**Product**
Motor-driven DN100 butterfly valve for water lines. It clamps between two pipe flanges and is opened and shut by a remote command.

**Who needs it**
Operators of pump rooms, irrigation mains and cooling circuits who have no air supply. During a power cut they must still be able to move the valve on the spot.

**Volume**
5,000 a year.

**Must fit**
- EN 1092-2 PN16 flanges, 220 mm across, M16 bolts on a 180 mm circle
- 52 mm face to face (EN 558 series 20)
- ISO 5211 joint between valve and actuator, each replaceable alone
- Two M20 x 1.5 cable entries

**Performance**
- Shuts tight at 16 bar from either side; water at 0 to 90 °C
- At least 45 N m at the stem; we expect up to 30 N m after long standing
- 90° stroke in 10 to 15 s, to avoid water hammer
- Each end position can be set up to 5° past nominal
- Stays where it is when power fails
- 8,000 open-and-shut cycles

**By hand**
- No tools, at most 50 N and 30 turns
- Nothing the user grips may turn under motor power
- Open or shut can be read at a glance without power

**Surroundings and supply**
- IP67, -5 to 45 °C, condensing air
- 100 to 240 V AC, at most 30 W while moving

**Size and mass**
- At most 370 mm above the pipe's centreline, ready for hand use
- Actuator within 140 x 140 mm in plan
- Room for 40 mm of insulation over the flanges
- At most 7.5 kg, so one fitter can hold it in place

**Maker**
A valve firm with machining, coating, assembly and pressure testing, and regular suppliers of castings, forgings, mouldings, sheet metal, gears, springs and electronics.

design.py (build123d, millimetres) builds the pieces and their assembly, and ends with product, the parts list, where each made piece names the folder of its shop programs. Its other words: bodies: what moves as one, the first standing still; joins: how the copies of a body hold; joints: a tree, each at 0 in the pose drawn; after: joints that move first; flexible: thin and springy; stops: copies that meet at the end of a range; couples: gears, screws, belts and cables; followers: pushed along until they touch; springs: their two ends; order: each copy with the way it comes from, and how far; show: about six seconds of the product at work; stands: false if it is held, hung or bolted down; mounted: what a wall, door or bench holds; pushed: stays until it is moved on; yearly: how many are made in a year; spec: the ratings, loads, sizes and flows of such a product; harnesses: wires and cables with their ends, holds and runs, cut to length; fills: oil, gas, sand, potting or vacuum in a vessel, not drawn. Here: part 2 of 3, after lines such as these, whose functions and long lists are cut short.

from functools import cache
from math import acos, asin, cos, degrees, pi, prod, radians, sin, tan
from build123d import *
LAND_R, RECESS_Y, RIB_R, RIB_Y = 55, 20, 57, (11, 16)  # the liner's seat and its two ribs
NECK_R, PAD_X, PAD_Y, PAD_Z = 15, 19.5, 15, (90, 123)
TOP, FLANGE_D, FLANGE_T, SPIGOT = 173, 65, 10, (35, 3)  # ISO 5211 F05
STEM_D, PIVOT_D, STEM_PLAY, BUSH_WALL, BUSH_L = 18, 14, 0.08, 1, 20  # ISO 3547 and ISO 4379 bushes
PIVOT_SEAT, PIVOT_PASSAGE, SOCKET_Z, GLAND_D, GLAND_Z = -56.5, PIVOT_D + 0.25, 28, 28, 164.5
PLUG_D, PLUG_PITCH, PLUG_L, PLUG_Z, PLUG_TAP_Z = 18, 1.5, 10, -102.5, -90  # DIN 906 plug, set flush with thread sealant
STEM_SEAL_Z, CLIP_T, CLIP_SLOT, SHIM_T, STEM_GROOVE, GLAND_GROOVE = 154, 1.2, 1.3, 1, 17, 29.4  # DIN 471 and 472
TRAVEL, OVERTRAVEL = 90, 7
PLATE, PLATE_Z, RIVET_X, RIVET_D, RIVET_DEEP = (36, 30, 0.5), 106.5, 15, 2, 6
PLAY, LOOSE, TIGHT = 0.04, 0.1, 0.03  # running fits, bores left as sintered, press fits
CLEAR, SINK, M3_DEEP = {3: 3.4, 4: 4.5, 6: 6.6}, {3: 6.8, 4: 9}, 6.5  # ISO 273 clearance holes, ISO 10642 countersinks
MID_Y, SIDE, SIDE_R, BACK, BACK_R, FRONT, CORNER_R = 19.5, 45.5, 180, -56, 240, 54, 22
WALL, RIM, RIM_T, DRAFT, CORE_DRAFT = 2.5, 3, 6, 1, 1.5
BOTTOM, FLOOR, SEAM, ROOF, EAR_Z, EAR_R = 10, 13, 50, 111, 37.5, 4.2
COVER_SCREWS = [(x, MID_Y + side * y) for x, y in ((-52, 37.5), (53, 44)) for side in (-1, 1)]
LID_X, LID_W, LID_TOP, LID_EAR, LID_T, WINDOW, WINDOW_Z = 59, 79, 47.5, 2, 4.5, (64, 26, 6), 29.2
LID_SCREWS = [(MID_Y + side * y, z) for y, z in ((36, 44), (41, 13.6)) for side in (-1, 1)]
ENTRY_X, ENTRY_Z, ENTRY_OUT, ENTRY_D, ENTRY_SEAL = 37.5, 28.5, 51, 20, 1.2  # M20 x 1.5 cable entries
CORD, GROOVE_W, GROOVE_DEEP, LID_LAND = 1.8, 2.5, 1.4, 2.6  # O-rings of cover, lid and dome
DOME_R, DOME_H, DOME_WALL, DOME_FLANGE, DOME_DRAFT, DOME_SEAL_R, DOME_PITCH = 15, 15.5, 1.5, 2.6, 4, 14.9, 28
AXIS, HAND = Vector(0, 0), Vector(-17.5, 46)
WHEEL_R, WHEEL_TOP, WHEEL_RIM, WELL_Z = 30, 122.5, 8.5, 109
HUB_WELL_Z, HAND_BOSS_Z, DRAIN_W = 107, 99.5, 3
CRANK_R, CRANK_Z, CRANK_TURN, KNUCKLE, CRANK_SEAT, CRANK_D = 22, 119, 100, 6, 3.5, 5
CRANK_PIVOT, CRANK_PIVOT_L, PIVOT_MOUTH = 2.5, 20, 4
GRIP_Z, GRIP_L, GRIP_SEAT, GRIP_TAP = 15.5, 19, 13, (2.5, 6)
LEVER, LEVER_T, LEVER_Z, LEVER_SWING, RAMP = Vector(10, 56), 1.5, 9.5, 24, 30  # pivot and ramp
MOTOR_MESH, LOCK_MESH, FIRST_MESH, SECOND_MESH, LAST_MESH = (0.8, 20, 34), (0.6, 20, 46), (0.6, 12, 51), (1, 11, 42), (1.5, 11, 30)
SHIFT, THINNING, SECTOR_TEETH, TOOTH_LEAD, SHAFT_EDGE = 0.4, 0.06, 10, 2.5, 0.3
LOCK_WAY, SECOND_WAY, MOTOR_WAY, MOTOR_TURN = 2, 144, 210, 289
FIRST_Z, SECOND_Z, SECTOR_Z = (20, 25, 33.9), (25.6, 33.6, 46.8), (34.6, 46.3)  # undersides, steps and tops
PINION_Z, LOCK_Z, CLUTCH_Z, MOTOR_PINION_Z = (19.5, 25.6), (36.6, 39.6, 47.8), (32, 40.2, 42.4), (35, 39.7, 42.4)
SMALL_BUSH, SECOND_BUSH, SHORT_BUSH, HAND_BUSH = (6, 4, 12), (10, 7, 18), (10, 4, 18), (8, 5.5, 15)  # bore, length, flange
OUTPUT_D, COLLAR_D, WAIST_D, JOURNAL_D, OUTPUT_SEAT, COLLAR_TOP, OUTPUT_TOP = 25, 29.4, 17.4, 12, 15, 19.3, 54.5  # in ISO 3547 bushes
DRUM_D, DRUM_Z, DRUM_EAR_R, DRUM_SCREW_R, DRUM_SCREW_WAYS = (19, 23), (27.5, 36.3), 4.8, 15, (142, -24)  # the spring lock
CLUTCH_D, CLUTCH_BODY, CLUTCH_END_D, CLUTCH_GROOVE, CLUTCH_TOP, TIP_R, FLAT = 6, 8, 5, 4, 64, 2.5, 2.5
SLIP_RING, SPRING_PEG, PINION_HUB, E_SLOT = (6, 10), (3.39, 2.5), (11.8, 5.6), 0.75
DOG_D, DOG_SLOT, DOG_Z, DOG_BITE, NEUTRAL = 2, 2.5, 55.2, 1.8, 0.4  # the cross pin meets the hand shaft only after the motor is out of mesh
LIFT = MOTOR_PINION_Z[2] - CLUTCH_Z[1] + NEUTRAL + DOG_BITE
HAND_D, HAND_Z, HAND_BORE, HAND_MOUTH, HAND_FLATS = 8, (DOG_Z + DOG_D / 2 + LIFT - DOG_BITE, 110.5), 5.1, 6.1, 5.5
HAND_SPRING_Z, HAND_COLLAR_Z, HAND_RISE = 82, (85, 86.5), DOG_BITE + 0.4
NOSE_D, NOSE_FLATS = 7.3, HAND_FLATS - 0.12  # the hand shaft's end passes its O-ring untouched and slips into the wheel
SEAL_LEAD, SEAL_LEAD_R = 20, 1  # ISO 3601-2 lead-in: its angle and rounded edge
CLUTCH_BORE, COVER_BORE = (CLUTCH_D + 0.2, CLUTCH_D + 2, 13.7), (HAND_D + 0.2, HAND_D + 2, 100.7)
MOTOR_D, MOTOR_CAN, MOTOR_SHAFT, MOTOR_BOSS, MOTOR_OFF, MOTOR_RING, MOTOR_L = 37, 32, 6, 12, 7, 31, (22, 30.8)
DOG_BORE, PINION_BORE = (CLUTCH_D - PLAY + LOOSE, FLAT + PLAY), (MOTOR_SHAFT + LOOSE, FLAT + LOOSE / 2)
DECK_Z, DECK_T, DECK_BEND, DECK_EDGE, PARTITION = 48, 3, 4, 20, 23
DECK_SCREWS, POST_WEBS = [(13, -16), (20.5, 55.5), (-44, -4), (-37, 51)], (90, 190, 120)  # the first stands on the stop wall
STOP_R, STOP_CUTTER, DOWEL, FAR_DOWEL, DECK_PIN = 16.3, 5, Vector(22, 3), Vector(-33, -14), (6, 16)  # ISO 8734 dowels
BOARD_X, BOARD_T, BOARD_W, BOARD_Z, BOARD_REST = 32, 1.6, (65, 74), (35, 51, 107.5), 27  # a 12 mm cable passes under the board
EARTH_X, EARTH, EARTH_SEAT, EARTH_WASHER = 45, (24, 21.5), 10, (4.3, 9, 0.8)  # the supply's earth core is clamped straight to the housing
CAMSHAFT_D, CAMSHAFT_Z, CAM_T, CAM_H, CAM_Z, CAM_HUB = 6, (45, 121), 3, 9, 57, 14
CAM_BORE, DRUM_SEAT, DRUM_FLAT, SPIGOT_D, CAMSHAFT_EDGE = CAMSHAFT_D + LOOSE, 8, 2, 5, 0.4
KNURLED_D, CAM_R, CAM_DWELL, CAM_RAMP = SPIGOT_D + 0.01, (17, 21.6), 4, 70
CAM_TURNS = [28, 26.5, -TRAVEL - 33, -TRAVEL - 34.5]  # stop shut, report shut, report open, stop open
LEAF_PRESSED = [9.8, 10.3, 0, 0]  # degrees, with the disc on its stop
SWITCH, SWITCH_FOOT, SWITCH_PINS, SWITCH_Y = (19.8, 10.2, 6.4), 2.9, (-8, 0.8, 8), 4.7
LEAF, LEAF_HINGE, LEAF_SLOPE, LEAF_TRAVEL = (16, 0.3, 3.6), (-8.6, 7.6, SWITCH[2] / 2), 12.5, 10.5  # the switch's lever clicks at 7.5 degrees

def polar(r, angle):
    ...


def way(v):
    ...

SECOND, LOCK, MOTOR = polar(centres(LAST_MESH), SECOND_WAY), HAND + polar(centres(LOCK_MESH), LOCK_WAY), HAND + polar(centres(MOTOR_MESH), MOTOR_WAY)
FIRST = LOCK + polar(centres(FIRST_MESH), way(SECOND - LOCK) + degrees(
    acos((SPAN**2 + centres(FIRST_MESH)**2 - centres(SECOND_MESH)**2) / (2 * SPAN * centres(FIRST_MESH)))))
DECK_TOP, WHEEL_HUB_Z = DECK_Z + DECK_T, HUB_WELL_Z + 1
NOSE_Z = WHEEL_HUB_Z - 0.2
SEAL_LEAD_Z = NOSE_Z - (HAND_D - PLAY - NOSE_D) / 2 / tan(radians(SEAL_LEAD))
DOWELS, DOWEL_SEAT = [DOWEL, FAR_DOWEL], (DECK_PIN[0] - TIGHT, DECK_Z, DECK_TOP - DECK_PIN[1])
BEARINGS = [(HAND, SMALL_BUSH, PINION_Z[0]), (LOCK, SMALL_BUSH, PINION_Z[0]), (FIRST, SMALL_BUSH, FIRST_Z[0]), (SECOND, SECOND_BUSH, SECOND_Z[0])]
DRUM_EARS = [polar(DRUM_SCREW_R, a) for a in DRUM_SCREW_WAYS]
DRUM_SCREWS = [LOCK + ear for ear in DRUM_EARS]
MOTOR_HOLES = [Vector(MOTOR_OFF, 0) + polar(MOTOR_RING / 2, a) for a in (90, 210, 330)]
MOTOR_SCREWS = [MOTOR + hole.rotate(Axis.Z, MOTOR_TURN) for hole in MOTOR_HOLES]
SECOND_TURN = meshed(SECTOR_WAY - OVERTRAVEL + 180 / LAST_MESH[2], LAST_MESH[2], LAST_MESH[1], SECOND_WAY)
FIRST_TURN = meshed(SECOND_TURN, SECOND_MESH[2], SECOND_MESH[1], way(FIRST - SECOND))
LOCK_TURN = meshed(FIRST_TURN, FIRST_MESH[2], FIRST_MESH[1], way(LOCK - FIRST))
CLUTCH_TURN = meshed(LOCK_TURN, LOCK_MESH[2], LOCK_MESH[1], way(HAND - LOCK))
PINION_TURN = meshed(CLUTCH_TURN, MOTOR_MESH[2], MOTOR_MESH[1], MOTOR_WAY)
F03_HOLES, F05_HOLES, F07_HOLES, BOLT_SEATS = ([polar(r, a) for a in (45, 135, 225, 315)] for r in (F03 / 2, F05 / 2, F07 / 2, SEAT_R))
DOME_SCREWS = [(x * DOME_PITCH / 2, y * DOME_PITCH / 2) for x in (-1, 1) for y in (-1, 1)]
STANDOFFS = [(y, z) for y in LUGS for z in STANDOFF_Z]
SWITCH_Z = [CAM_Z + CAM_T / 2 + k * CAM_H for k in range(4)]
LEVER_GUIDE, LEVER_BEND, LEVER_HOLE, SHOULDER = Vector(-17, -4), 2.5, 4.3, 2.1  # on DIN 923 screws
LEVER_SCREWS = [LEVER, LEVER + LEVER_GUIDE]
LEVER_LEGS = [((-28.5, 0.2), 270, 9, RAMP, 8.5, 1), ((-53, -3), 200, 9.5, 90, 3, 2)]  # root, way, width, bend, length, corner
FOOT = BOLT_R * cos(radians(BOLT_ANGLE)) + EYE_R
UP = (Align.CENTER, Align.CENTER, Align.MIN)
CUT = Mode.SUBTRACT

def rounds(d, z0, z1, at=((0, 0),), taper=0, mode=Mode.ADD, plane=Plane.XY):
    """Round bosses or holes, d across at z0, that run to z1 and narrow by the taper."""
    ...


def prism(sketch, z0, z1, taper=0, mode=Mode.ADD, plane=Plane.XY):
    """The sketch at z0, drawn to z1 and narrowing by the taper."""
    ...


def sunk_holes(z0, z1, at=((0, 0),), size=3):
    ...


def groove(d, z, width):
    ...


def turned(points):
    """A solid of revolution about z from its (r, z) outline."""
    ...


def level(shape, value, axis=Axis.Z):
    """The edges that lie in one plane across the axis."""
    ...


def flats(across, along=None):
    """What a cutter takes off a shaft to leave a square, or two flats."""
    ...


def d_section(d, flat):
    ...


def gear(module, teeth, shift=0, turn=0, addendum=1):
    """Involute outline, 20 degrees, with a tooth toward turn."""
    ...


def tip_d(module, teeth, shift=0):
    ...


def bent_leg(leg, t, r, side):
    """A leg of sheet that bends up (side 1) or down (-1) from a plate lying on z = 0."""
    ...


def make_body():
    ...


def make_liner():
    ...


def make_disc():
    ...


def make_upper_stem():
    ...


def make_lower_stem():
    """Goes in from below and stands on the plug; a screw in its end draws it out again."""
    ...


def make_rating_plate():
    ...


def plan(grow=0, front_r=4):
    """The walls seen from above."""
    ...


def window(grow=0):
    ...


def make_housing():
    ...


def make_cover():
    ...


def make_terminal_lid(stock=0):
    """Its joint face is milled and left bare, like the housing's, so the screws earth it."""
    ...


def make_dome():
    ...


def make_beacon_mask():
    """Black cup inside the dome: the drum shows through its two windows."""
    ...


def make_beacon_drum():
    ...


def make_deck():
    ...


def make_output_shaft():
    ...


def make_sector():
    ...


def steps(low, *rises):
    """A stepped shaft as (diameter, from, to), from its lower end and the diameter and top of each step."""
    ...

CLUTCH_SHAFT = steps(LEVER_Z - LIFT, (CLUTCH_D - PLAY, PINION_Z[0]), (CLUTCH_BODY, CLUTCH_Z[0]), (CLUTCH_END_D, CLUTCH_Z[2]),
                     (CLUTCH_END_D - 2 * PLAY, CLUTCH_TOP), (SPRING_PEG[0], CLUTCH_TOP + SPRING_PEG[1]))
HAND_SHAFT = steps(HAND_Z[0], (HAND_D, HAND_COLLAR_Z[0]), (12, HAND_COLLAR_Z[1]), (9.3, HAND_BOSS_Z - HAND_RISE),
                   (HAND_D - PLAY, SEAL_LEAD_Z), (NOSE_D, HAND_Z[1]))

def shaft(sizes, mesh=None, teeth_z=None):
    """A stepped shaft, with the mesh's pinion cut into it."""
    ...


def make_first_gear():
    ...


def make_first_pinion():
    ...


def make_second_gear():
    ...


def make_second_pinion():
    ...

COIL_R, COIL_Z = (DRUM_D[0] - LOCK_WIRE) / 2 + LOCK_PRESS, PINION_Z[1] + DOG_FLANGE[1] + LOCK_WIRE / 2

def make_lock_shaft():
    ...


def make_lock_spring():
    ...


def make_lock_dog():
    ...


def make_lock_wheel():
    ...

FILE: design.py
def drum_outline():
    with BuildSketch() as s:
        Circle(DRUM_D[1] / 2)
        with Locations(*DRUM_EARS):
            Circle(DRUM_EAR_R)
        fillet([v for v in s.vertices() if abs(Vector(v).length - DRUM_D[1] / 2) < 0.01 and abs(v.Y) > 0.1], 1.5)
    return s.sketch


def drum_blank(stock=0):
    with BuildPart() as p:
        prism(drum_outline(), *DRUM_Z)
        rounds(DRUM_D[0] - 2 * stock, *DRUM_Z, mode=CUT)
    return p.part


def make_lock_drum():
    with BuildPart() as p:
        add(drum_blank())
        sunk_holes(*DRUM_Z[::-1], DRUM_EARS, 4)
    return p.part


def make_clutch_shaft():
    """Down, its wheel meshes with the motor; lifted by the lever, its cross pin enters the hand shaft. Its peg grips the spring."""
    with BuildPart() as p:
        for size in CLUTCH_SHAFT:
            rounds(*size)
        fillet(level(p, LEVER_Z - LIFT), TIP_R)
        chamfer(level(p, CLUTCH_SHAFT[-1][2]), SHAFT_EDGE)
        groove(CLUTCH_GROOVE, CLUTCH_Z[2], E_SLOT)  # DIN 6799
        rounds(DOG_D, -5, 5, [(0, DOG_Z)], mode=CUT, plane=Plane.YZ)
    return p.part


def make_clutch_wheel(stock=0):
    """The motor drives straight through it; the handwheel drives it through a tolerance ring, which slips before the teeth suffer."""
    with BuildPart() as p:
        prism(gear(*LOCK_MESH[:2]), *CLUTCH_Z[:2])
        prism(gear(*MOTOR_MESH[::2]), *CLUTCH_Z[1:])
        rounds(SLIP_RING[0] - 2 * stock, *CLUTCH_Z[::2], mode=CUT)
    return p.part


def motor_pinion_blank():
    with BuildPart() as p:
        prism(d_section(*PINION_HUB), *MOTOR_PINION_Z[:2])
        prism(gear(*MOTOR_MESH[:2]), *MOTOR_PINION_Z[1:])
        prism(d_section(*PINION_BORE), *MOTOR_PINION_Z[::2], mode=CUT)
    return p.part


PINION_SCREW_Z, CAM_SCREW_Z = MOTOR_PINION_Z[1] - 1.8, (CAM_T + CAM_H) / 2
TOOTH_GAPS = [polar(tip_d(*MOTOR_MESH[:2]) / 2 - 0.3, 360 * (k + 0.5) / MOTOR_MESH[1]) for k in range(MOTOR_MESH[1])]


def make_motor_pinion():
    with BuildPart() as p:
        add(motor_pinion_blank())
        rounds(TOOTH_LEAD, MOTOR_PINION_Z[2], MOTOR_PINION_Z[2] - 1.1, TOOTH_GAPS, 45, CUT)  # points the teeth that the clutch wheel drops on
        rounds(3, 0, 7, [(0, PINION_SCREW_Z)], mode=CUT, plane=Plane.YZ)
    return p.part


def make_hand_shaft():
    """If the cross pin misses the slots it lifts this shaft against its spring, which drops it on within a quarter turn."""
    with BuildPart() as p:
        add(shaft(HAND_SHAFT))
        rounds(HAND_D - PLAY, SEAL_LEAD_Z, NOSE_Z, taper=SEAL_LEAD)
        fillet(level(p, SEAL_LEAD_Z), SEAL_LEAD_R)
        rounds(HAND_BORE, HAND_Z[0], HAND_SPRING_Z, mode=CUT)
        rounds(HAND_MOUTH, HAND_Z[0], HAND_Z[0] + 1, taper=45, mode=CUT)
        for turn in (0, 90):
            prism(Rot(0, 0, turn) * Face.make_rect(10, DOG_SLOT), HAND_Z[0], HAND_Z[0] + HAND_RISE, mode=CUT)
        prism(flats(NOSE_FLATS, 10), NOSE_Z, HAND_Z[1], mode=CUT)
        rounds(3, HAND_Z[1], HAND_Z[1] - M3_DEEP - 0.5, mode=CUT)
    return p.part


def lever_plate():
    (ramp, _, ramp_w, *_), (tab, heading, tab_w, *_) = LEVER_LEGS
    with BuildSketch() as s:
        left, right, relief = ramp[0] - ramp_w / 2, ramp[0] + ramp_w / 2, ramp[1] + 0.5
        Polygon((0, 6.5), (-38, 6.5), Vector(tab) + polar(tab_w / 2, heading - 90), Vector(tab) + polar(tab_w / 2, heading + 90), (-37, relief),
                (left, relief), (left, ramp[1]), (right, ramp[1]), (right, relief), (-22.3, relief), (-21, -12), (0, -6.5), align=None)
        Circle(6.5)
        Circle(LEVER_HOLE / 2, mode=CUT)
        SlotArc(Edge.make_circle(LEVER_GUIDE.length, start_angle=way(LEVER_GUIDE) - LEVER_SWING + 0.45, end_angle=way(LEVER_GUIDE) - 0.45), LEVER_HOLE, mode=CUT)
    return s.sketch


def make_declutch_lever():
    with BuildPart() as p:
        prism(lever_plate(), 0, LEVER_T)
        add([bent_leg(leg, LEVER_T, LEVER_BEND, -1) for leg in LEVER_LEGS])
    return p.part


def make_camshaft():
    """Turned down and knurled at both ends, for the output shaft and the beacon drum; the cams pass over the knurl."""
    low, top = CAMSHAFT_Z
    with BuildPart() as p:
        rounds(KNURLED_D, low, top)
        rounds(CAMSHAFT_D, OUTPUT_TOP, top - DRUM_SEAT)
        chamfer(level(p, low) + level(p, top), CAMSHAFT_EDGE)
        prism(Pos(DRUM_FLAT + 2, 0) * Face.make_rect(4, 8), top - DRUM_SEAT, top, mode=CUT)
    return p.part


def cam_blank():
    """Its flanks rise slowly, so each cam is turned until its own switch clicks, wherever within 0.8 that one's lever stands."""
    with BuildPart() as p:
        with BuildSketch():
            with BuildLine():
                CenterArc((0, 0), CAM_R[1], -CAM_DWELL, 2 * CAM_DWELL)
                flanks = [ThreePointArc(*[polar(CAM_R[1] + (CAM_R[0] - CAM_R[1]) * k, side * (CAM_DWELL + CAM_RAMP * k)) for k in (0, 0.5, 1)])
                          for side in (1, -1)]
                Polyline(flanks[0] @ 1, polar(8.9, 135), polar(8.9, -135), flanks[1] @ 1)
            make_face()
            Circle(9)
        extrude(amount=CAM_T)
        rounds(CAM_HUB, CAM_T, CAM_H)
        rounds(CAM_BORE, 0, CAM_H, mode=CUT)
    return p.part


def make_cam():
    with BuildPart() as p:
        add(cam_blank())
        rounds(3, 0, CAM_HUB, [(0, CAM_SCREW_Z)], mode=CUT, plane=Plane.XZ)
    return p.part


# ---------------------------------------------------------------- handwheel
WHEEL_PROFILE = [(0, WHEEL_HUB_Z), (7, WHEEL_HUB_Z), (7, WELL_Z + 0.4), (15, WELL_Z + 0.4), (WHEEL_R - 3, WHEEL_TOP - WHEEL_RIM),
                 (WHEEL_R, WHEEL_TOP - WHEEL_RIM), (WHEEL_R, WHEEL_TOP), (0, WHEEL_TOP)]
WHEEL_EDGE, WHEEL_SOCKET = 1.2, (-4.7, 4.7, HAND_FLATS, 1.6)
WHEEL_POCKETS = [(-21, CRANK_R - CRANK_SEAT, 17, 5.2, CRANK_Z - 6.3), (10, CRANK_R + 5.5, KNUCKLE + 0.1, 1.6, CRANK_Z - 3.05)]  # from, to, width, corner, floor


def pocket(x0, x1, width, corner):
    with BuildSketch() as s:
        with Locations(((x0 + x1) / 2, 0)):
            RectangleRounded(x1 - x0, width, corner)
    return s.sketch


def make_handwheel():
    with BuildPart() as p:
        add(turned(WHEEL_PROFILE))
        fillet(p.edges().filter_by(GeomType.CIRCLE).sort_by(SortBy.RADIUS)[-2:], WHEEL_EDGE)
        for *size, floor in WHEEL_POCKETS:
            prism(pocket(*size), floor, WHEEL_TOP, mode=CUT)
        prism(pocket(*WHEEL_SOCKET), HUB_WELL_Z, HAND_Z[1], mode=CUT)
        sunk_holes(WHEEL_POCKETS[0][-1], HAND_Z[1])
        rounds(CRANK_PIVOT, -WHEEL_R, WHEEL_R, [(CRANK_R, CRANK_Z)], mode=CUT, plane=Plane.XZ)
        for side in (-1, 1):
            rounds(PIVOT_MOUTH, side * CRANK_PIVOT_L / 2, side * WHEEL_R, [(CRANK_R, CRANK_Z)], mode=CUT, plane=Plane.XZ)
    return p.part


CRANK_PROFILE = [(0, -3), (4, -3), (4, 3), (CRANK_D / 2, 3), (CRANK_D / 2, GRIP_Z - 0.3), (2, GRIP_Z - 0.3), (2, GRIP_Z + GRIP_SEAT), (0, GRIP_Z + GRIP_SEAT)]
SLEEVE_BORE, SLEEVE = CRANK_D + 0.1, steps(0, (10, 1), (6.8, 5))


def make_crank_pin():
    """The knuckle's square heel stops it upright; its rounded toe lets it fold."""
    half = KNUCKLE / 2
    with BuildPart() as p:
        add(turned(CRANK_PROFILE))
        prism(flats(KNUCKLE), -half, half, mode=CUT)
        with BuildSketch(Plane.XZ):
            Rectangle(KNUCKLE, KNUCKLE, align=Align.MAX)
            Circle(half, mode=CUT)
        extrude(amount=KNUCKLE, both=True, mode=CUT)
        rounds(CRANK_PIVOT + 0.1, -5, 5, mode=CUT, plane=Plane.XZ)
        rounds(GRIP_TAP[0], GRIP_Z + GRIP_SEAT, GRIP_Z + GRIP_SEAT - GRIP_TAP[1], mode=CUT)
    return p.part


def make_crank_sleeve():
    """The spring presses its flange on the wheel, which holds the crank upright or folded."""
    with BuildPart() as p:
        for size in SLEEVE:
            rounds(*size)
        rounds(SLEEVE_BORE, 0, SLEEVE[-1][2], mode=CUT)
    return p.part


def make_grip():
    with BuildPart() as p:
        add(turned([(2.25, 0), (4.7, 0), (5.6, 4.5), (6.1, GRIP_L), (3, GRIP_L), (2.9, GRIP_SEAT), (2.1, GRIP_SEAT)]))
        fillet(p.edges().filter_by(GeomType.CIRCLE).sort_by(SortBy.RADIUS)[-1], 0.8)
    return p.part


CRANK_SPRING = dict(wire=1.1, outer=9.5, active_coils=5, free_length=16.5, fitted_length=GRIP_Z - CRANK_SEAT - 1)  # 24 N
CLUTCH_SPRING = dict(wire=0.7, outer=4.7, active_coils=14, free_length=22.5, fitted_length=HAND_SPRING_Z - CLUTCH_TOP)  # 12 to 24 N
HAND_SPRING = dict(wire=1.2, outer=12, active_coils=4, free_length=21.5, fitted_length=HAND_BOSS_Z - HAND_COLLAR_Z[1])  # 36 N


def make_spring(spring):
    return ring(spring["outer"] - 2 * spring["wire"], spring["outer"], spring["fitted_length"])


def board_outline():
    with BuildSketch() as s:
        for width, z in zip(BOARD_W, BOARD_Z):
            with Locations((MID_Y, z)):
                Rectangle(width, BOARD_Z[2] - z, align=(Align.CENTER, Align.MIN))
        fillet(s.vertices(), 1.5)
    return s.sketch


def make_control_board():
    with BuildPart() as p:
        prism(board_outline(), 0, BOARD_T)
        rounds(3.2, 0, BOARD_T, STANDOFFS, mode=CUT)
        rounds(1.4, 0, BOARD_T, [(SWITCH_Y - x, z) for x in SWITCH_PINS for z in SWITCH_Z], mode=CUT)
    return p.part


# ---------------------------------------------------------------- bought parts
def ring(bore, outside, length):
    with BuildPart() as p:
        rounds(outside, 0, length)
        if bore:
            rounds(bore, 0, length, mode=CUT)
    return p.part


def split_ring(bore, outside, length, gap):
    """Circlips, spring washers and spring pins."""
    with BuildPart() as p:
        add(ring(bore, outside, length))
        Box(gap, outside, length, align=(Align.CENTER, Align.MAX, Align.MIN), mode=CUT)
    return p.part


def flanged_bush(bore, length, flange):
    r = bore / 2
    return turned([(r, 0), (flange / 2, 0), (flange / 2, 1), (r + 1, 1), (r + 1, length), (r, length)])


def o_ring(bore, cord):
    return Solid.make_torus((bore + cord) / 2, cord / 2)


def laid_o_ring(outline):
    path = outline.wire()
    with BuildPart() as p:
        with BuildSketch(Plane(path @ 0, z_dir=path % 0)):
            Circle(CORD / 2)
        sweep(path=path)
    return p.part


def screw(d, length, head, high, key=0, edge=0.4, shoulder=0):
    """Cap, button or pan head, with a hexagon socket or a cross recess."""
    with BuildPart() as p:
        rounds(head, 0, high)
        fillet(level(p, high), edge)
        rounds(d, 0, -length)
        if shoulder:
            rounds(d + 1, 0, -shoulder)
        with BuildSketch(Plane.XY.offset(high)):
            if key:
                RegularPolygon(key / 2, 6, major_radius=False)
            else:
                Rectangle(d, 0.6)
                Rectangle(0.6, d)
        extrude(amount=-0.55 * high, mode=CUT)
    return p.part


def sunk_screw(d, length, key, head=True):
    """Countersunk screw, or without a head a set screw or plug."""
    with BuildPart() as p:
        rounds(d, 0, -length)
        if head:
            rounds(2.24 * d, 0, -0.62 * d, taper=45)
        with BuildSketch():
            RegularPolygon(key / 2, 6, major_radius=False)
        extrude(amount=-0.65 * key, mode=CUT)
    return p.part


def make_bolt():
    with BuildPart() as p:
        with BuildSketch():
            RegularPolygon(5, 6, major_radius=False)
        extrude(amount=4)
        add(turned([(0, 0), (6, 0), (6, 3.3), (4.8, 4), (0, 4)]), mode=Mode.INTERSECT)
        rounds(6, 0, -25)
    return p.part


def make_rivet():
    with BuildPart() as p:
        rounds(3.6, 0, 1.2)
        fillet(level(p, 1.2), 1.1)
        rounds(RIVET_D, 0, -5)
    return p.part


def make_entry_plug():
    with BuildPart() as p:
        with BuildSketch():
            RegularPolygon(12, 6, major_radius=False, rotation=25)
        extrude(amount=5)
        rounds(14, 5, 6.5, taper=20)
        rounds(ENTRY_D, 0, -11)
        with BuildSketch(Plane.XY.offset(6.5)):
            RegularPolygon(4.5, 6, major_radius=False, rotation=25)
        extrude(amount=-8, mode=CUT)
    return p.part


def make_gear_motor():
    """Stands on its face, with the shaft downward."""
    middle = Vector(MOTOR_OFF, 0)
    with BuildPart() as p:
        rounds(MOTOR_D, 0, MOTOR_L[0], [middle])
        rounds(MOTOR_CAN, MOTOR_L[0], sum(MOTOR_L), [middle])
        fillet(level(p, sum(MOTOR_L)), 1.5)
        rounds(MOTOR_BOSS, 0, -6)
        rounds(MOTOR_SHAFT + 0.1, -6, 4, mode=CUT)
        rounds(3, 0, 4, MOTOR_HOLES, mode=CUT)
    return p.part


def make_motor_shaft():
    with BuildPart() as p:
        rounds(MOTOR_SHAFT, 4, -6)
        prism(d_section(MOTOR_SHAFT, FLAT), -6, -16)
    return p.part


def make_limit_switch():
    """Lies on its side, with the origin between its mounting holes."""
    middle = (0, SWITCH[1] / 2 - SWITCH_FOOT)
    with BuildPart() as p:
        with Locations(middle):
            Box(*SWITCH, align=UP)
        chamfer(p.edges().filter_by(Axis.Z), 0.4)
        rounds(2.35, 0, SWITCH[2], [(-4.75, 0), (4.75, 0)], mode=CUT)
        with Locations((-2.5, 5.9, SWITCH[2] / 2)):
            Box(2.9, 2.8, 2.1, mode=CUT)
        with Locations(LEAF_HINGE):
            Cylinder(0.65, LEAF[2] + 0.2, mode=CUT)
    return p.part


def make_switch_lever():
    with BuildPart() as p:
        with Locations(Pos(LEAF_HINGE) * Rot(0, 0, LEAF_SLOPE)):
            Cylinder(0.6, LEAF[2])
            Box(*LEAF, align=(Align.MIN, Align.CENTER, Align.CENTER))
        rounds(2, -6.3, -8.85, [(-2.5, SWITCH[2] / 2)], plane=Plane.XZ)
    return p.part


def make_switch_pins():
    with BuildPart() as p:
        with Locations(*[(x, -SWITCH_FOOT, SWITCH[2] / 2) for x in SWITCH_PINS]):
            Box(0.5, 3.5, 1.2, align=(Align.CENTER, Align.MAX, Align.CENTER))
    return p.part


# ---------------------------------------------------------------- places
def facing(at, way):
    return Plane(at, x_dir=Vector(way).cross(Vector(0, 0, 1)), z_dir=way).location


def on(place, z=0, turn=0):
    """A place in the actuator."""
    return Pos(0, 0, FOOT + TOP + z) * Pos(place) * Rot(0, 0, turn)


FLIP = Rot(180, 0, 0)
VALVE, ACTUATOR, OUTPUT, WHEEL = Pos(0, 0, FOOT), on(AXIS), on(AXIS, 0, -OVERTRAVEL), on(HAND, 0, CRANK_TURN)
STEM, CRANK, SIDEWAYS = VALVE * Rot(0, 0, -OVERTRAVEL), WHEEL * Pos(CRANK_R, 0, CRANK_Z), ACTUATOR * Plane.YZ.location
CAMS = [OUTPUT * Pos(0, 0, CAM_Z + k * CAM_H) * Rot(0, 0, turn) for k, turn in enumerate(CAM_TURNS)]
SWITCHES = [ACTUATOR * Plane((BOARD_X - SWITCH_FOOT, SWITCH_Y, z + SWITCH[2] / 2), x_dir=(0, -1, 0), z_dir=(0, 0, -1)).location for z in SWITCH_Z]
LEAVES = [place * Pos(LEAF_HINGE) * Rot(0, 0, -turn) * Pos(-Vector(LEAF_HINGE)) for place, turn in zip(SWITCHES, LEAF_PRESSED)]
ENTRIES = [ACTUATOR * facing((ENTRY_X, MID_Y + side * ENTRY_OUT, ENTRY_Z), (0, side, 0)) for side in (-1, 1)]
MOTOR_LEADS = on(MOTOR + polar(MOTOR_OFF, MOTOR_TURN) + Vector(MOTOR_CAN / 2, 0), DECK_TOP + sum(MOTOR_L) - 7)
LABEL = VALVE * facing((0, PAD_Y, PLATE_Z), (0, 1, 0))

if __name__ == "__main__":
    lock_washer = split_ring(4.1, 7, 1.2, 0.5)
    assembly = Compound(children=[
        VALVE * make_body(),  # Body-1
        VALVE * make_liner(),  # Liner-1
        STEM * make_disc(),  # Disc-1
        STEM * make_upper_stem(),  # Upper stem-1
        STEM * make_lower_stem(),  # Lower stem-1
        VALVE * Pos(0, 0, LAND_R + 0.5) * ring(STEM_D, STEM_D + 2 * BUSH_WALL, BUSH_L),  # Stem bush-1
        VALVE * Pos(0, 0, STEM_SEAL_Z - BUSH_L / 2) * ring(STEM_D, STEM_D + 2 * BUSH_WALL, BUSH_L),  # Neck bush-1
        VALVE * Pos(0, 0, PIVOT_SEAT - BUSH_L) * ring(PIVOT_D, PIVOT_D + 2 * BUSH_WALL, BUSH_L),  # Pivot bush-1
        VALVE * Pos(0, 0, PLUG_Z) * FLIP * sunk_screw(PLUG_D, PLUG_L, 8, False),  # Bottom plug-1
        VALVE * Pos(0, 0, STEM_SEAL_Z) * o_ring(14.5, 2),  # Stem seal-1
        STEM * Pos(0, 0, GLAND_Z) * split_ring(STEM_GROOVE, 22, CLIP_T, 3.6),  # Stem circlip-1
        VALVE * Pos(0, 0, GLAND_Z + CLIP_T) * ring(STEM_D + 0.1, GLAND_D - 0.1, SHIM_T),  # Thrust washer-1
        VALVE * Pos(0, 0, GLAND_Z + CLIP_SLOT + SHIM_T) * split_ring(23.6, GLAND_GROOVE, CLIP_T, 5.4),  # Gland circlip-1
        LABEL * make_rating_plate(),  # Rating plate-1
        *[LABEL * Pos(x, 0, PLATE[2]) * make_rivet() for x in (-RIVET_X, RIVET_X)],  # Plate rivet
        *[on(hole, -FLANGE_T) * FLIP * split_ring(6.1, 9.9, 1.6, 0.7) for hole in F05_HOLES],  # Flange washer
        *[on(hole, -FLANGE_T - 1.6, way(hole) + 30) * FLIP * make_bolt() for hole in F05_HOLES],  # Flange bolt
        ACTUATOR * make_housing(),  # Housing-1
        on(AXIS, 3.5) * o_ring(24.5, 2),  # Output seal-1
        on(AXIS, OUTPUT_SEAT - 10) * ring(OUTPUT_D, OUTPUT_D + 3, 10),  # Output bush-1
        OUTPUT * make_output_shaft(),  # Output shaft-1
        OUTPUT * make_sector(),  # Sector-1
        OUTPUT * Pos(0, 0, SECTOR_Z[1]) * ring(JOURNAL_D + 0.1, 18, 0.5),  # Sector shim-1
        *[on(place, z) * FLIP * flanged_bush(*size) for place, size, z in BEARINGS[:3]],  # Shaft bush
        on(SECOND, SECOND_Z[0]) * FLIP * flanged_bush(*SECOND_BUSH),  # Second bush-1
        on(SECOND, 0, SECOND_TURN) * make_second_pinion(),  # Second pinion-1
        on(SECOND, 0, SECOND_TURN) * make_second_gear(),  # Second gear-1
        on(FIRST, 0, FIRST_TURN) * make_first_pinion(),  # First pinion-1
        on(FIRST, 0, FIRST_TURN) * make_first_gear(),  # First gear-1
        on(LOCK, 0, LOCK_TURN) * make_lock_shaft(),  # Lock shaft-1
        on(LOCK, 0, LOCK_TURN) * make_lock_dog(),  # Lock dog-1
        on(LOCK, COIL_Z, LOCK_TURN) * make_lock_spring(),  # Lock spring-1
        on(LOCK) * make_lock_drum(),  # Lock drum-1
        *[on(hole, DRUM_Z[1]) * sunk_screw(4, 16, 2.5) for hole in DRUM_SCREWS],  # Drum screw
        on(LOCK, 0, LOCK_TURN) * make_lock_wheel(),  # Lock wheel-1
        on(HAND, CLUTCH_BORE[2] + 0.9) * o_ring(5.8, 1.2),  # Shaft seal-1
        WHEEL * make_clutch_shaft(),  # Clutch shaft-1
        WHEEL * Pos(0, 0, CLUTCH_Z[0] + 0.2) * split_ring(CLUTCH_END_D - 2 * TIGHT, SLIP_RING[0] + 2 * TIGHT, SLIP_RING[1], 0.6),  # Tolerance ring-1
        on(HAND, 0, CLUTCH_TURN) * make_clutch_wheel(),  # Clutch wheel-1
        WHEEL * Pos(0, 0, CLUTCH_Z[2]) * split_ring(CLUTCH_GROOVE, 9, 0.7, 3.3),  # Clutch clip-1
        WHEEL * facing((-4, 0, DOG_Z), (1, 0, 0)) * split_ring(1.2, 2, 8, 0.2),  # Cross pin-1
        *[on(place, DOWEL_SEAT[2]) * ring(0, *DECK_PIN) for place in DOWELS],  # Deck dowel
        on(AXIS, DECK_Z) * make_deck(),  # Deck-1
        on(AXIS, DECK_Z - 1) * flanged_bush(JOURNAL_D, 7, 20),  # Journal bush-1
        on(SECOND, DECK_Z - 1) * flanged_bush(*SHORT_BUSH),  # Short bush-1
        on(FIRST, DECK_Z - 1) * flanged_bush(*SMALL_BUSH),  # Shaft bush-4
        *[on(place, DECK_Z) * ring(CLUTCH_END_D, CLUTCH_END_D + 2, 5) for place in (HAND, LOCK)],  # Deck bush
        *[on(hole, DECK_TOP) * screw(4, 12, 7.6, 2.2, 2.5, 1.9) for hole in DECK_SCREWS],  # Deck screw
        on(MOTOR, DECK_TOP, MOTOR_TURN) * make_gear_motor(),  # Gear motor-1
        on(MOTOR, DECK_TOP, PINION_TURN) * make_motor_shaft(),  # Motor shaft-1
        *[on(hole, DECK_Z) * FLIP * sunk_screw(3, 6, 2) for hole in MOTOR_SCREWS],  # Motor screw
        on(MOTOR, 0, PINION_TURN) * make_motor_pinion(),  # Motor pinion-1
        on(MOTOR, PINION_SCREW_Z, PINION_TURN) * facing((FLAT + 4, 0, 0), (1, 0, 0)) * sunk_screw(3, 4, 1.5, False),  # Pinion screw-1
        OUTPUT * make_camshaft(),  # Camshaft-1
        *[cam * make_cam() for cam in CAMS],  # Cam
        *[cam * facing((0, -CAMSHAFT_D / 2 - 4, CAM_SCREW_Z), (0, -1, 0)) * sunk_screw(3, 4, 1.5, False) for cam in CAMS],  # Cam screw
        *[SIDEWAYS * Pos(*place, BOARD_X - 8) * ring(3, 4.2, 8) for place in STANDOFFS],  # Standoff
        SIDEWAYS * Pos(0, 0, BOARD_X) * make_control_board(),  # Control board-1
        *[SIDEWAYS * Pos(*place, BOARD_X + BOARD_T) * screw(3, 6, 5.6, 2.4, edge=1.2) for place in STANDOFFS],  # Board screw
        *[place * make_limit_switch() for place in SWITCHES],  # Limit switch
        *[place * make_switch_lever() for place in LEAVES],  # Switch lever
        *[place * make_switch_pins() for place in SWITCHES],  # Switch pins
        SIDEWAYS * Pos(*EARTH, EARTH_X) * ring(*EARTH_WASHER),  # Earth washer-1
        SIDEWAYS * Pos(*EARTH, EARTH_X + EARTH_WASHER[2]) * lock_washer,  # Earth lock washer-1
        SIDEWAYS * Pos(*EARTH, EARTH_X + EARTH_WASHER[2] + 1.2) * screw(4, 8, 7, 4, 3),  # Earth screw-1
        OUTPUT * Pos(0, 0, ROOF) * make_beacon_drum(),  # Beacon drum-1
        on(AXIS, SEAM - GROOVE_DEEP / 2) * laid_o_ring(plan()),  # Cover seal-1
        ACTUATOR * make_cover(),  # Cover-1
        *[on(hole, SEAM + RIM_T) * lock_washer for hole in COVER_SCREWS],  # Cover washer
        *[on(hole, SEAM + RIM_T + 1.2) * screw(4, 16, 7, 4, 3) for hole in COVER_SCREWS],  # Cover screw
        *[on(hole, SEAM + 0.2) * ring(4, 6, 0.8) for hole in COVER_SCREWS],  # Retaining washer
        on(AXIS, ROOF - GROOVE_DEEP / 2) * o_ring(2 * DOME_SEAL_R - CORD, CORD),  # Dome seal-1
        on(AXIS, ROOF) * make_dome(),  # Dome-1
        on(AXIS, ROOF) * make_beacon_mask(),  # Beacon mask-1
        *[on(hole, ROOF + DOME_WALL) * screw(3, 6, 5.7, 1.65, 2, 1.4) for hole in DOME_SCREWS],  # Dome screw
        SIDEWAYS * Pos(0, 0, LID_X - GROOVE_DEEP / 2) * laid_o_ring(window(LID_LAND)),  # Lid seal-1
        SIDEWAYS * Pos(0, 0, LID_X) * make_terminal_lid(),  # Terminal lid-1
        *[SIDEWAYS * Pos(*hole, LID_X + LID_EAR) * lock_washer for hole in LID_SCREWS],  # Lid washer
        *[SIDEWAYS * Pos(*hole, LID_X + LID_EAR + 1.2) * screw(4, 10, 7, 4, 3) for hole in LID_SCREWS],  # Lid screw
        *[entry * ring(ENTRY_D, 24, ENTRY_SEAL) for entry in ENTRIES],  # Entry seal
        *[entry * Pos(0, 0, ENTRY_SEAL - 0.2) * make_entry_plug() for entry in ENTRIES],  # Entry plug
        on(HAND, CLUTCH_TOP) * make_spring(CLUTCH_SPRING),  # Clutch spring-1
        WHEEL * make_hand_shaft(),  # Hand shaft-1
        on(HAND, HAND_COLLAR_Z[1]) * make_spring(HAND_SPRING),  # Hand spring-1
        on(HAND, COVER_BORE[2] + 0.9) * o_ring(7.8, 1.2),  # Hand seal-1
        on(HAND, WHEEL_HUB_Z) * FLIP * flanged_bush(*HAND_BUSH),  # Hand bush-1
        WHEEL * make_handwheel(),  # Handwheel-1
        WHEEL * Pos(0, 0, WHEEL_POCKETS[0][-1]) * sunk_screw(3, 8, 2),  # Wheel screw-1
        CRANK * facing((0, -CRANK_PIVOT_L / 2, 0), (0, 1, 0)) * ring(1.4, CRANK_PIVOT, CRANK_PIVOT_L),  # Crank pivot-1
        CRANK * make_crank_pin(),  # Crank pin-1
        CRANK * Pos(0, 0, CRANK_SEAT) * make_crank_sleeve(),  # Crank sleeve-1
        CRANK * Pos(0, 0, CRANK_SEAT + 1) * make_spring(CRANK_SPRING),  # Crank spring-1
        CRANK * Pos(0, 0, GRIP_Z) * make_grip(),  # Grip-1
        CRANK * Pos(0, 0, GRIP_Z + GRIP_SEAT) * screw(2.5, 5, 5, 2.1, edge=1),  # Grip screw-1
        on(LEVER, LEVER_Z - LEVER_T) * make_declutch_lever(),  # Declutch lever-1
        *[on(hole, LEVER_Z - LEVER_T - 0.5) * ring(4.3, 9, 0.5) for hole in LEVER_SCREWS],  # Wave washer
        *[on(hole, LEVER_Z - SHOULDER) * FLIP * screw(3, 6.6, 7, 1.8, shoulder=SHOULDER) for hole in LEVER_SCREWS],  # Lever screw
    ])


# ---------------------------------------------------------------- product
def copies(name, count=4):
    return [f"{name}-{k + 1}" for k in range(count)]


def ones(names):
    return [f"{name}-1" for name in names.split(", ")]


def point(place):
    return [round(v, 3) for v in place.position]


def put(what, way=(0, 0, 1), travel=40):
    return {"put": [what] if isinstance(what, str) else what, "from": list(way), "travel": travel}


def group(name, first, *steps):
    return {"group": name, "steps": [{"put": [first]}, *steps]}


def joint(name, place, kind="hinge", base="frame", axis=(0, 0, 1), **more):
    return {"name": name, "type": kind, "on": base, "moves": name, "at": point(place), "axis": list(axis), **more}


def bought(name, material, finish, **more):
    return {"bought": name, "material": material, "finish": finish, **more}


def thread(d, pitch, z0, z1, at=(0, 0), male=True):
    return {"male": male, "d": d, "pitch": pitch, "from": point(Pos(at) * Pos(0, 0, z0)), "to": point(Pos(at) * Pos(0, 0, z1))}


RED, BLUE, INOX = "#c4261a paint", "#1b5494 paint", "stainless steel"
MADE = {
    "Body": ("ductile iron", BLUE), "Liner": ("rubber EPDM", "black rubber"), "Disc": ("ductile iron", "#858585 paint"),
    **{name: ("stainless steel 420", INOX) for name in ("Upper stem", "Lower stem")},  # bar bought quenched and tempered, QT800
    "Rating plate": ("aluminium 5052-H32", "aluminium"),
    "Housing": ("aluminium A380", RED), "Cover": ("aluminium A380", RED), "Terminal lid": ("aluminium A380", RED),
    "Dome": ("PC", "clear"), "Beacon mask": ("ABS", "black plastic"), "Beacon drum": ("ABS", "#d8352a plastic"),
    "Deck": ("aluminium 5052-H32", "aluminium"), "Output shaft": ("alloy steel 42CrMo4", "nickel"),
    **{name: ("case-hardening steel 16MnCr5", "steel") for name in ("Sector", "Second pinion", "Second gear", "First pinion", "First gear", "Lock shaft")},
    **{name: ("sintered steel", "steel") for name in ("Lock dog", "Lock drum", "Lock wheel", "Clutch wheel", "Motor pinion", "Cam")},
    **{name: ("stainless steel 420", INOX) for name in ("Clutch shaft", "Declutch lever")},
    **{name: ("stainless steel 303", INOX) for name in ("Camshaft", "Crank sleeve")},
    **{name: ("stainless steel 17-4PH", INOX) for name in ("Hand shaft", "Crank pin")},
    **{name: ("spring steel", "steel") for name in ("Lock spring", "Clutch spring", "Hand spring")}, "Crank spring": ("stainless steel 304", INOX),
    "Handwheel": ("aluminium 6061-T6", "#262626 paint"), "Grip": ("PA6", "black plastic"), "Control board": ("FR4", "green"),
}

STANDARD = {  # screws without a lock washer are bought with a locking patch, DIN 267-28
    "Flange bolt": "ISO4017 M6x25", "Cover screw": "ISO4762 M4x16", "Lid screw": "ISO4762 M4x10", "Drum screw": "ISO10642 M4x16",
    "Earth screw": "ISO4762 M4x8", "Motor screw": "ISO10642 M3x6", "Wheel screw": "ISO10642 M3x8", "Pinion screw": "ISO4026 M3x4",
    "Cam screw": "ISO4026 M3x4", "Board screw": "ISO7045 M3x6", "Dome screw": "ISO7380 M3x6", "Grip screw": "ISO7045 M2.5x5",
    "Standoff": "STANDOFF M3x8", "Clutch clip": "DIN6799 4", "Earth washer": "ISO7089 M4", "Wave washer": "DIN137 M4",
}
LINED = ("mild steel strip with sintered bronze and PTFE lining", "tin-plated steel")
GEAR_MOTOR = "brushless gear motor 37 mm with Hall sensors, 24 V 20 W, 200 rpm, 0.55 N m short-time, shaft 16 long"
MICROSWITCH = "subminiature microswitch with lever, 20 x 10, 5 A, PCB"
MESHES = [("clutch.turn", "motor", MOTOR_MESH, "Clutch wheel, Motor pinion"), ("lock", "clutch.turn", LOCK_MESH, "Lock wheel, Clutch wheel"),
          ("first", "lock", FIRST_MESH, "First gear, Lock shaft"), ("second", "first", SECOND_MESH, "Second gear, First pinion"),
          ("valve", "second", LAST_MESH, "Sector, Second pinion")]
RATIO = prod(-mesh[2] / mesh[1] for _, _, mesh, _ in MESHES)
SHUT, OPEN, FAR_STOP = OVERTRAVEL, OVERTRAVEL + TRAVEL, 2 * OVERTRAVEL + TRAVEL
MOTOR_WIRES = [("U", "yellow", 0.85), ("V", "green", 0.85), ("W", "blue", 0.85), ("GND", "black", 0.02), ("+5V", "red", 0.02),
               ("H1", "white", 0.001), ("H2", "grey", 0.001), ("H3", "orange", 0.001)]
IN_HOUSING = ones("Output bush, Second bush") + copies("Shaft bush", 3) + copies("Deck dowel", 2)
UNDER_DECK = ones("Journal bush, Short bush") + ["Shaft bush-4"]
DOWN, RIGHT, BEHIND = (0, 0, -1), (1, 0, 0), (0, 1, 0)

product = {
    "name": "Electric actuated butterfly valve DN100",
    "yearly": 5000,
    "pieces": {
        **{name: {"folder": name.lower().replace(" ", "_"), "material": material, "finish": finish, "flexible": name == "Lock spring"}
           for name, (material, finish) in MADE.items()},
        **{name: {"bought": size, "finish": INOX} for name, size in STANDARD.items()},
        "Deck screw": {"bought": "ISO7380 M4x12", "finish": "zinc steel"},  # class 10.9, at 2.5 N m
        "Stem bush": bought("wrapped composite bush 18 x 20 x 20", *LINED),
        "Pivot bush": bought("wrapped composite bush 14 x 16 x 20", *LINED),
        "Neck bush": bought("plain bush ISO 4379 18 x 20 x 20", "bronze CuSn12", "bronze"),
        "Bottom plug": bought("taper screw plug DIN906 M18x1.5, steel, hexagon socket 8", "steel", "zinc steel",
                              threads=[thread(PLUG_D, PLUG_PITCH, 0, -PLUG_L)]),
        "Output bush": bought("wrapped composite bush 25 x 28 x 10", *LINED),
        "Deck bush": bought("wrapped composite bush 5 x 7 x 5", *LINED),
        "Shaft bush": bought("flanged wrapped bush ISO 3547 6 x 8 x 4", *LINED),
        "Second bush": bought("flanged wrapped bush ISO 3547 10 x 12 x 7", *LINED),
        "Short bush": bought("flanged wrapped bush 10 x 12 x 4", *LINED),
        "Hand bush": bought("flanged polymer bush 8 x 10 x 5.5", "acetal (POM)", "dark grey plastic"),
        "Tolerance ring": bought("tolerance ring 5 x 6 x 10, torque limiter, slips at 1.1 N m", "stainless spring steel 301", INOX),
        "Journal bush": bought("flanged wrapped bush ISO 3547 12 x 14 x 7", *LINED),
        "Stem seal": bought("ORING 14.5x2", "rubber EPDM", "black rubber"),
        **{name: bought(size, "rubber NBR", "black rubber") for name, size in {
            "Output seal": "ORING 24.5x2", "Shaft seal": "ORING 5.8x1.2", "Hand seal": "ORING 7.8x1.2", "Dome seal": "ORING 28x1.8",
            "Cover seal": "O-ring 112 x 1.8", "Lid seal": "O-ring 56 x 1.8", "Entry seal": "flat sealing washer M20"}.items()},
        "Stem circlip": bought("stainless shaft circlip DIN 471 18 x 1.2", "stainless spring steel 301", INOX, flexible=True),
        "Gland circlip": bought("stainless bore circlip DIN 472 28 x 1.2", "stainless spring steel 301", INOX, flexible=True),
        "Thrust washer": bought("shim ring 18 x 28 x 1", "stainless steel 304", INOX),
        "Sector shim": bought("shim ring DIN 988 12 x 18 x 0.5", "spring steel", "steel"),
        "Retaining washer": bought("screw retaining washer for M4, 6 x 0.8, nylon", "PA6", "white plastic"),
        "Flange washer": bought("spring lock washer M6, DIN 7980, square section, 6.1 x 9.9 x 1.6", "stainless spring steel 301", INOX),
        **{name: bought("spring lock washer M4, DIN 7980, square section, 4.1 x 7 x 1.2", "stainless spring steel 301", INOX)
           for name in ("Cover washer", "Lid washer", "Earth lock washer")},
        "Plate rivet": bought("grooved pin 2 x 5, round head, steel, ISO 8746", "steel", "zinc steel"),
        "Deck dowel": bought("hardened dowel pin 6 m6 x 16, steel, ISO 8734", "bearing steel 100Cr6", "steel"),
        "Cross pin": bought("slotted spring pin ISO 8752 2 x 8", "spring steel", "blackened steel"),
        "Crank pivot": bought("coiled spring pin ISO 8750 2.5 x 20", "stainless spring steel 301", INOX),
        "Lever screw": bought("shoulder screw DIN 923 M3 x 2", "stainless steel 303", INOX, threads=[thread(3, 0.5, -SHOULDER, -6.6)]),
        "Entry plug": bought("blanking plug M20 x 1.5, IP68", "PA6", "black plastic", threads=[thread(ENTRY_D, 1.5, 0, -11)]),
        "Gear motor": bought(GEAR_MOTOR, "steel", "zinc steel", grams=185, threads=[thread(3, 0.5, 0, 4, hole, False) for hole in MOTOR_HOLES]),
        "Motor shaft": bought(GEAR_MOTOR, "steel", "steel", grams=5),
        "Limit switch": bought(MICROSWITCH, "PBT-GF30", "black plastic"),
        "Switch pins": bought(MICROSWITCH, "brass C260", "silver-plated"),
        "Switch lever": bought(MICROSWITCH, "stainless spring steel 301", INOX),
    },
    "bodies": {
        "frame": ["Body-1"],
        "valve": ones("Disc, Upper stem, Lower stem, Stem seal, Stem circlip, Output shaft, Sector, Sector shim, Camshaft, Beacon drum")
        + copies("Cam") + copies("Cam screw"),  # the lower stem is a slip fit and may stand while the disc turns on it
        "second": ones("Second pinion, Second gear"), "first": ones("First pinion, First gear"),
        "lock": ones("Lock shaft, Lock dog, Lock spring, Lock wheel"),
        "clutch": ones("Clutch shaft, Tolerance ring, Clutch wheel, Clutch clip, Cross pin, Clutch spring"),
        "motor": ones("Motor shaft, Motor pinion, Pinion screw"),
        "handwheel": ones("Hand shaft, Hand spring, Handwheel, Wheel screw, Crank pivot"),
        "crank": ones("Crank pin, Crank spring, Grip screw"), "detent": ["Crank sleeve-1"], "grip": ["Grip-1"], "lever": ["Declutch lever-1"],
        **{f"switch {k + 1}": [leaf] for k, leaf in enumerate(copies("Switch lever"))},
    },
    "joins": [
        *[[copy, "Body-1", "press"] for copy in ones("Stem bush, Neck bush, Pivot bush") + copies("Plate rivet", 2)],
        *[[copy, "Housing-1", "press"] for copy in IN_HOUSING],
        *[[copy, "Deck-1", "press"] for copy in UNDER_DECK + copies("Deck bush", 2) + copies("Standoff")],
        *[[*ones(pair), "press"] for pair in (
            "Tolerance ring, Clutch shaft", "Tolerance ring, Clutch wheel", "Cross pin, Clutch shaft", "Clutch spring, Clutch shaft",
            "Hand bush, Cover", "Crank pivot, Handwheel", "Camshaft, Output shaft", "Camshaft, Beacon drum")],
        *[[*pair, "press"] for pair in zip(copies("Retaining washer"), copies("Cover screw"))],
        *[[copy, "Control board-1", "solder"] for copy in copies("Switch pins")],
        ["Beacon mask-1", "Dome-1", "glue"],
    ],
    "joints": [
        joint("motor", on(MOTOR, CLUTCH_Z[1] + 1), range=[FAR_STOP * RATIO, 0]),
        joint("clutch", on(HAND, CLUTCH_Z[1] + 1), "turn-slide", range=[0, LIFT]),
        joint("lock", on(LOCK, LOCK_Z[0] + 1), holds_by=ones("Lock spring, Lock drum")),
        joint("first", on(FIRST, FIRST_Z[1])),
        joint("second", on(SECOND, SECOND_Z[1])),
        joint("valve", VALVE, range=[0, FAR_STOP]),
        joint("lever", on(LEVER, LEVER_Z), range=[0, LEVER_SWING], holds_by=ones("Wave washer, Declutch lever")),
        joint("handwheel", on(HAND, ROOF), "turn-slide", range=[0, HAND_RISE]),  # uncoupled under motor drive
        joint("crank", CRANK, base="handwheel", axis=polar(1, CRANK_TURN - 90), range=[0, 90], holds_by=ones("Crank sleeve, Handwheel")),
        joint("detent", CRANK, "slide", "crank", range=[0, 2]),
        joint("grip", CRANK, base="crank"),
        *[joint(f"switch {k + 1}", place * Pos(LEAF_HINGE), range=[-turn, LEAF_TRAVEL - turn])
          for k, (place, turn) in enumerate(zip(SWITCHES, LEAF_PRESSED))],
    ],
    "stops": [
        *[{"joint": "valve", "at": end, "between": ones("Sector, Housing")} for end in (0, FAR_STOP)],
        *[{"joint": "lever", "at": end, "between": ["Declutch lever-1", "Lever screw-2"]} for end in (0, LEVER_SWING)],
        *[{"joint": "crank", "at": end, "between": ones("Crank pin, Handwheel")} for end in (0, 90)],
        {"joint": "handwheel.slide", "at": 0, "between": ones("Handwheel, Hand bush")},
        {"joint": "handwheel.slide", "at": HAND_RISE, "between": ones("Hand shaft, Cover")},
    ],
    # the first mesh parts while the lever lifts the clutch shaft
    "couples": [{"follows": wheel, "drive": pinion, "ratio": -mesh[1] / mesh[2], "between": ones(pair)} for wheel, pinion, mesh, pair in MESHES],
    "followers": [
        {"joint": "clutch.slide", "between": ones("Clutch shaft, Declutch lever"), "toward": -1},
        {"joint": "handwheel.slide", "between": ones("Hand shaft, Cross pin"), "toward": -1},
        {"joint": "handwheel.turn", "between": ones("Hand shaft, Cross pin"), "pushed": True},
        {"joint": "detent", "between": ones("Crank sleeve, Handwheel"), "toward": -1},
        *[{"joint": f"switch {k}", "between": [f"Switch lever-{k}", f"Cam-{k}"], "toward": -1} for k in (1, 2, 3, 4)],
    ],
    "springs": [
        {"copy": "Clutch spring-1", "from": ["clutch", point(on(HAND, CLUTCH_TOP))], "to": ["handwheel", point(on(HAND, HAND_SPRING_Z))]},
        {"copy": "Hand spring-1", "from": ["handwheel", point(on(HAND, HAND_COLLAR_Z[1]))], "to": ["frame", point(on(HAND, HAND_BOSS_Z))]},
        {"copy": "Crank spring-1", "from": ["detent", point(CRANK * Pos(0, 0, CRANK_SEAT + 1))], "to": ["grip", point(CRANK * Pos(0, 0, GRIP_Z))]},
    ],
    "order": [
        # the liner is folded to go in, and the disc goes in edgewise and is then turned
        {"put": ["Body-1"]}, put("Pivot bush-1", DOWN, 60), put("Stem bush-1", travel=130), put("Neck bush-1"),
        put("Liner-1", BEHIND, 60), put("Disc-1", BEHIND, 60), put("Lower stem-1", DOWN, 140), put("Bottom plug-1", DOWN),
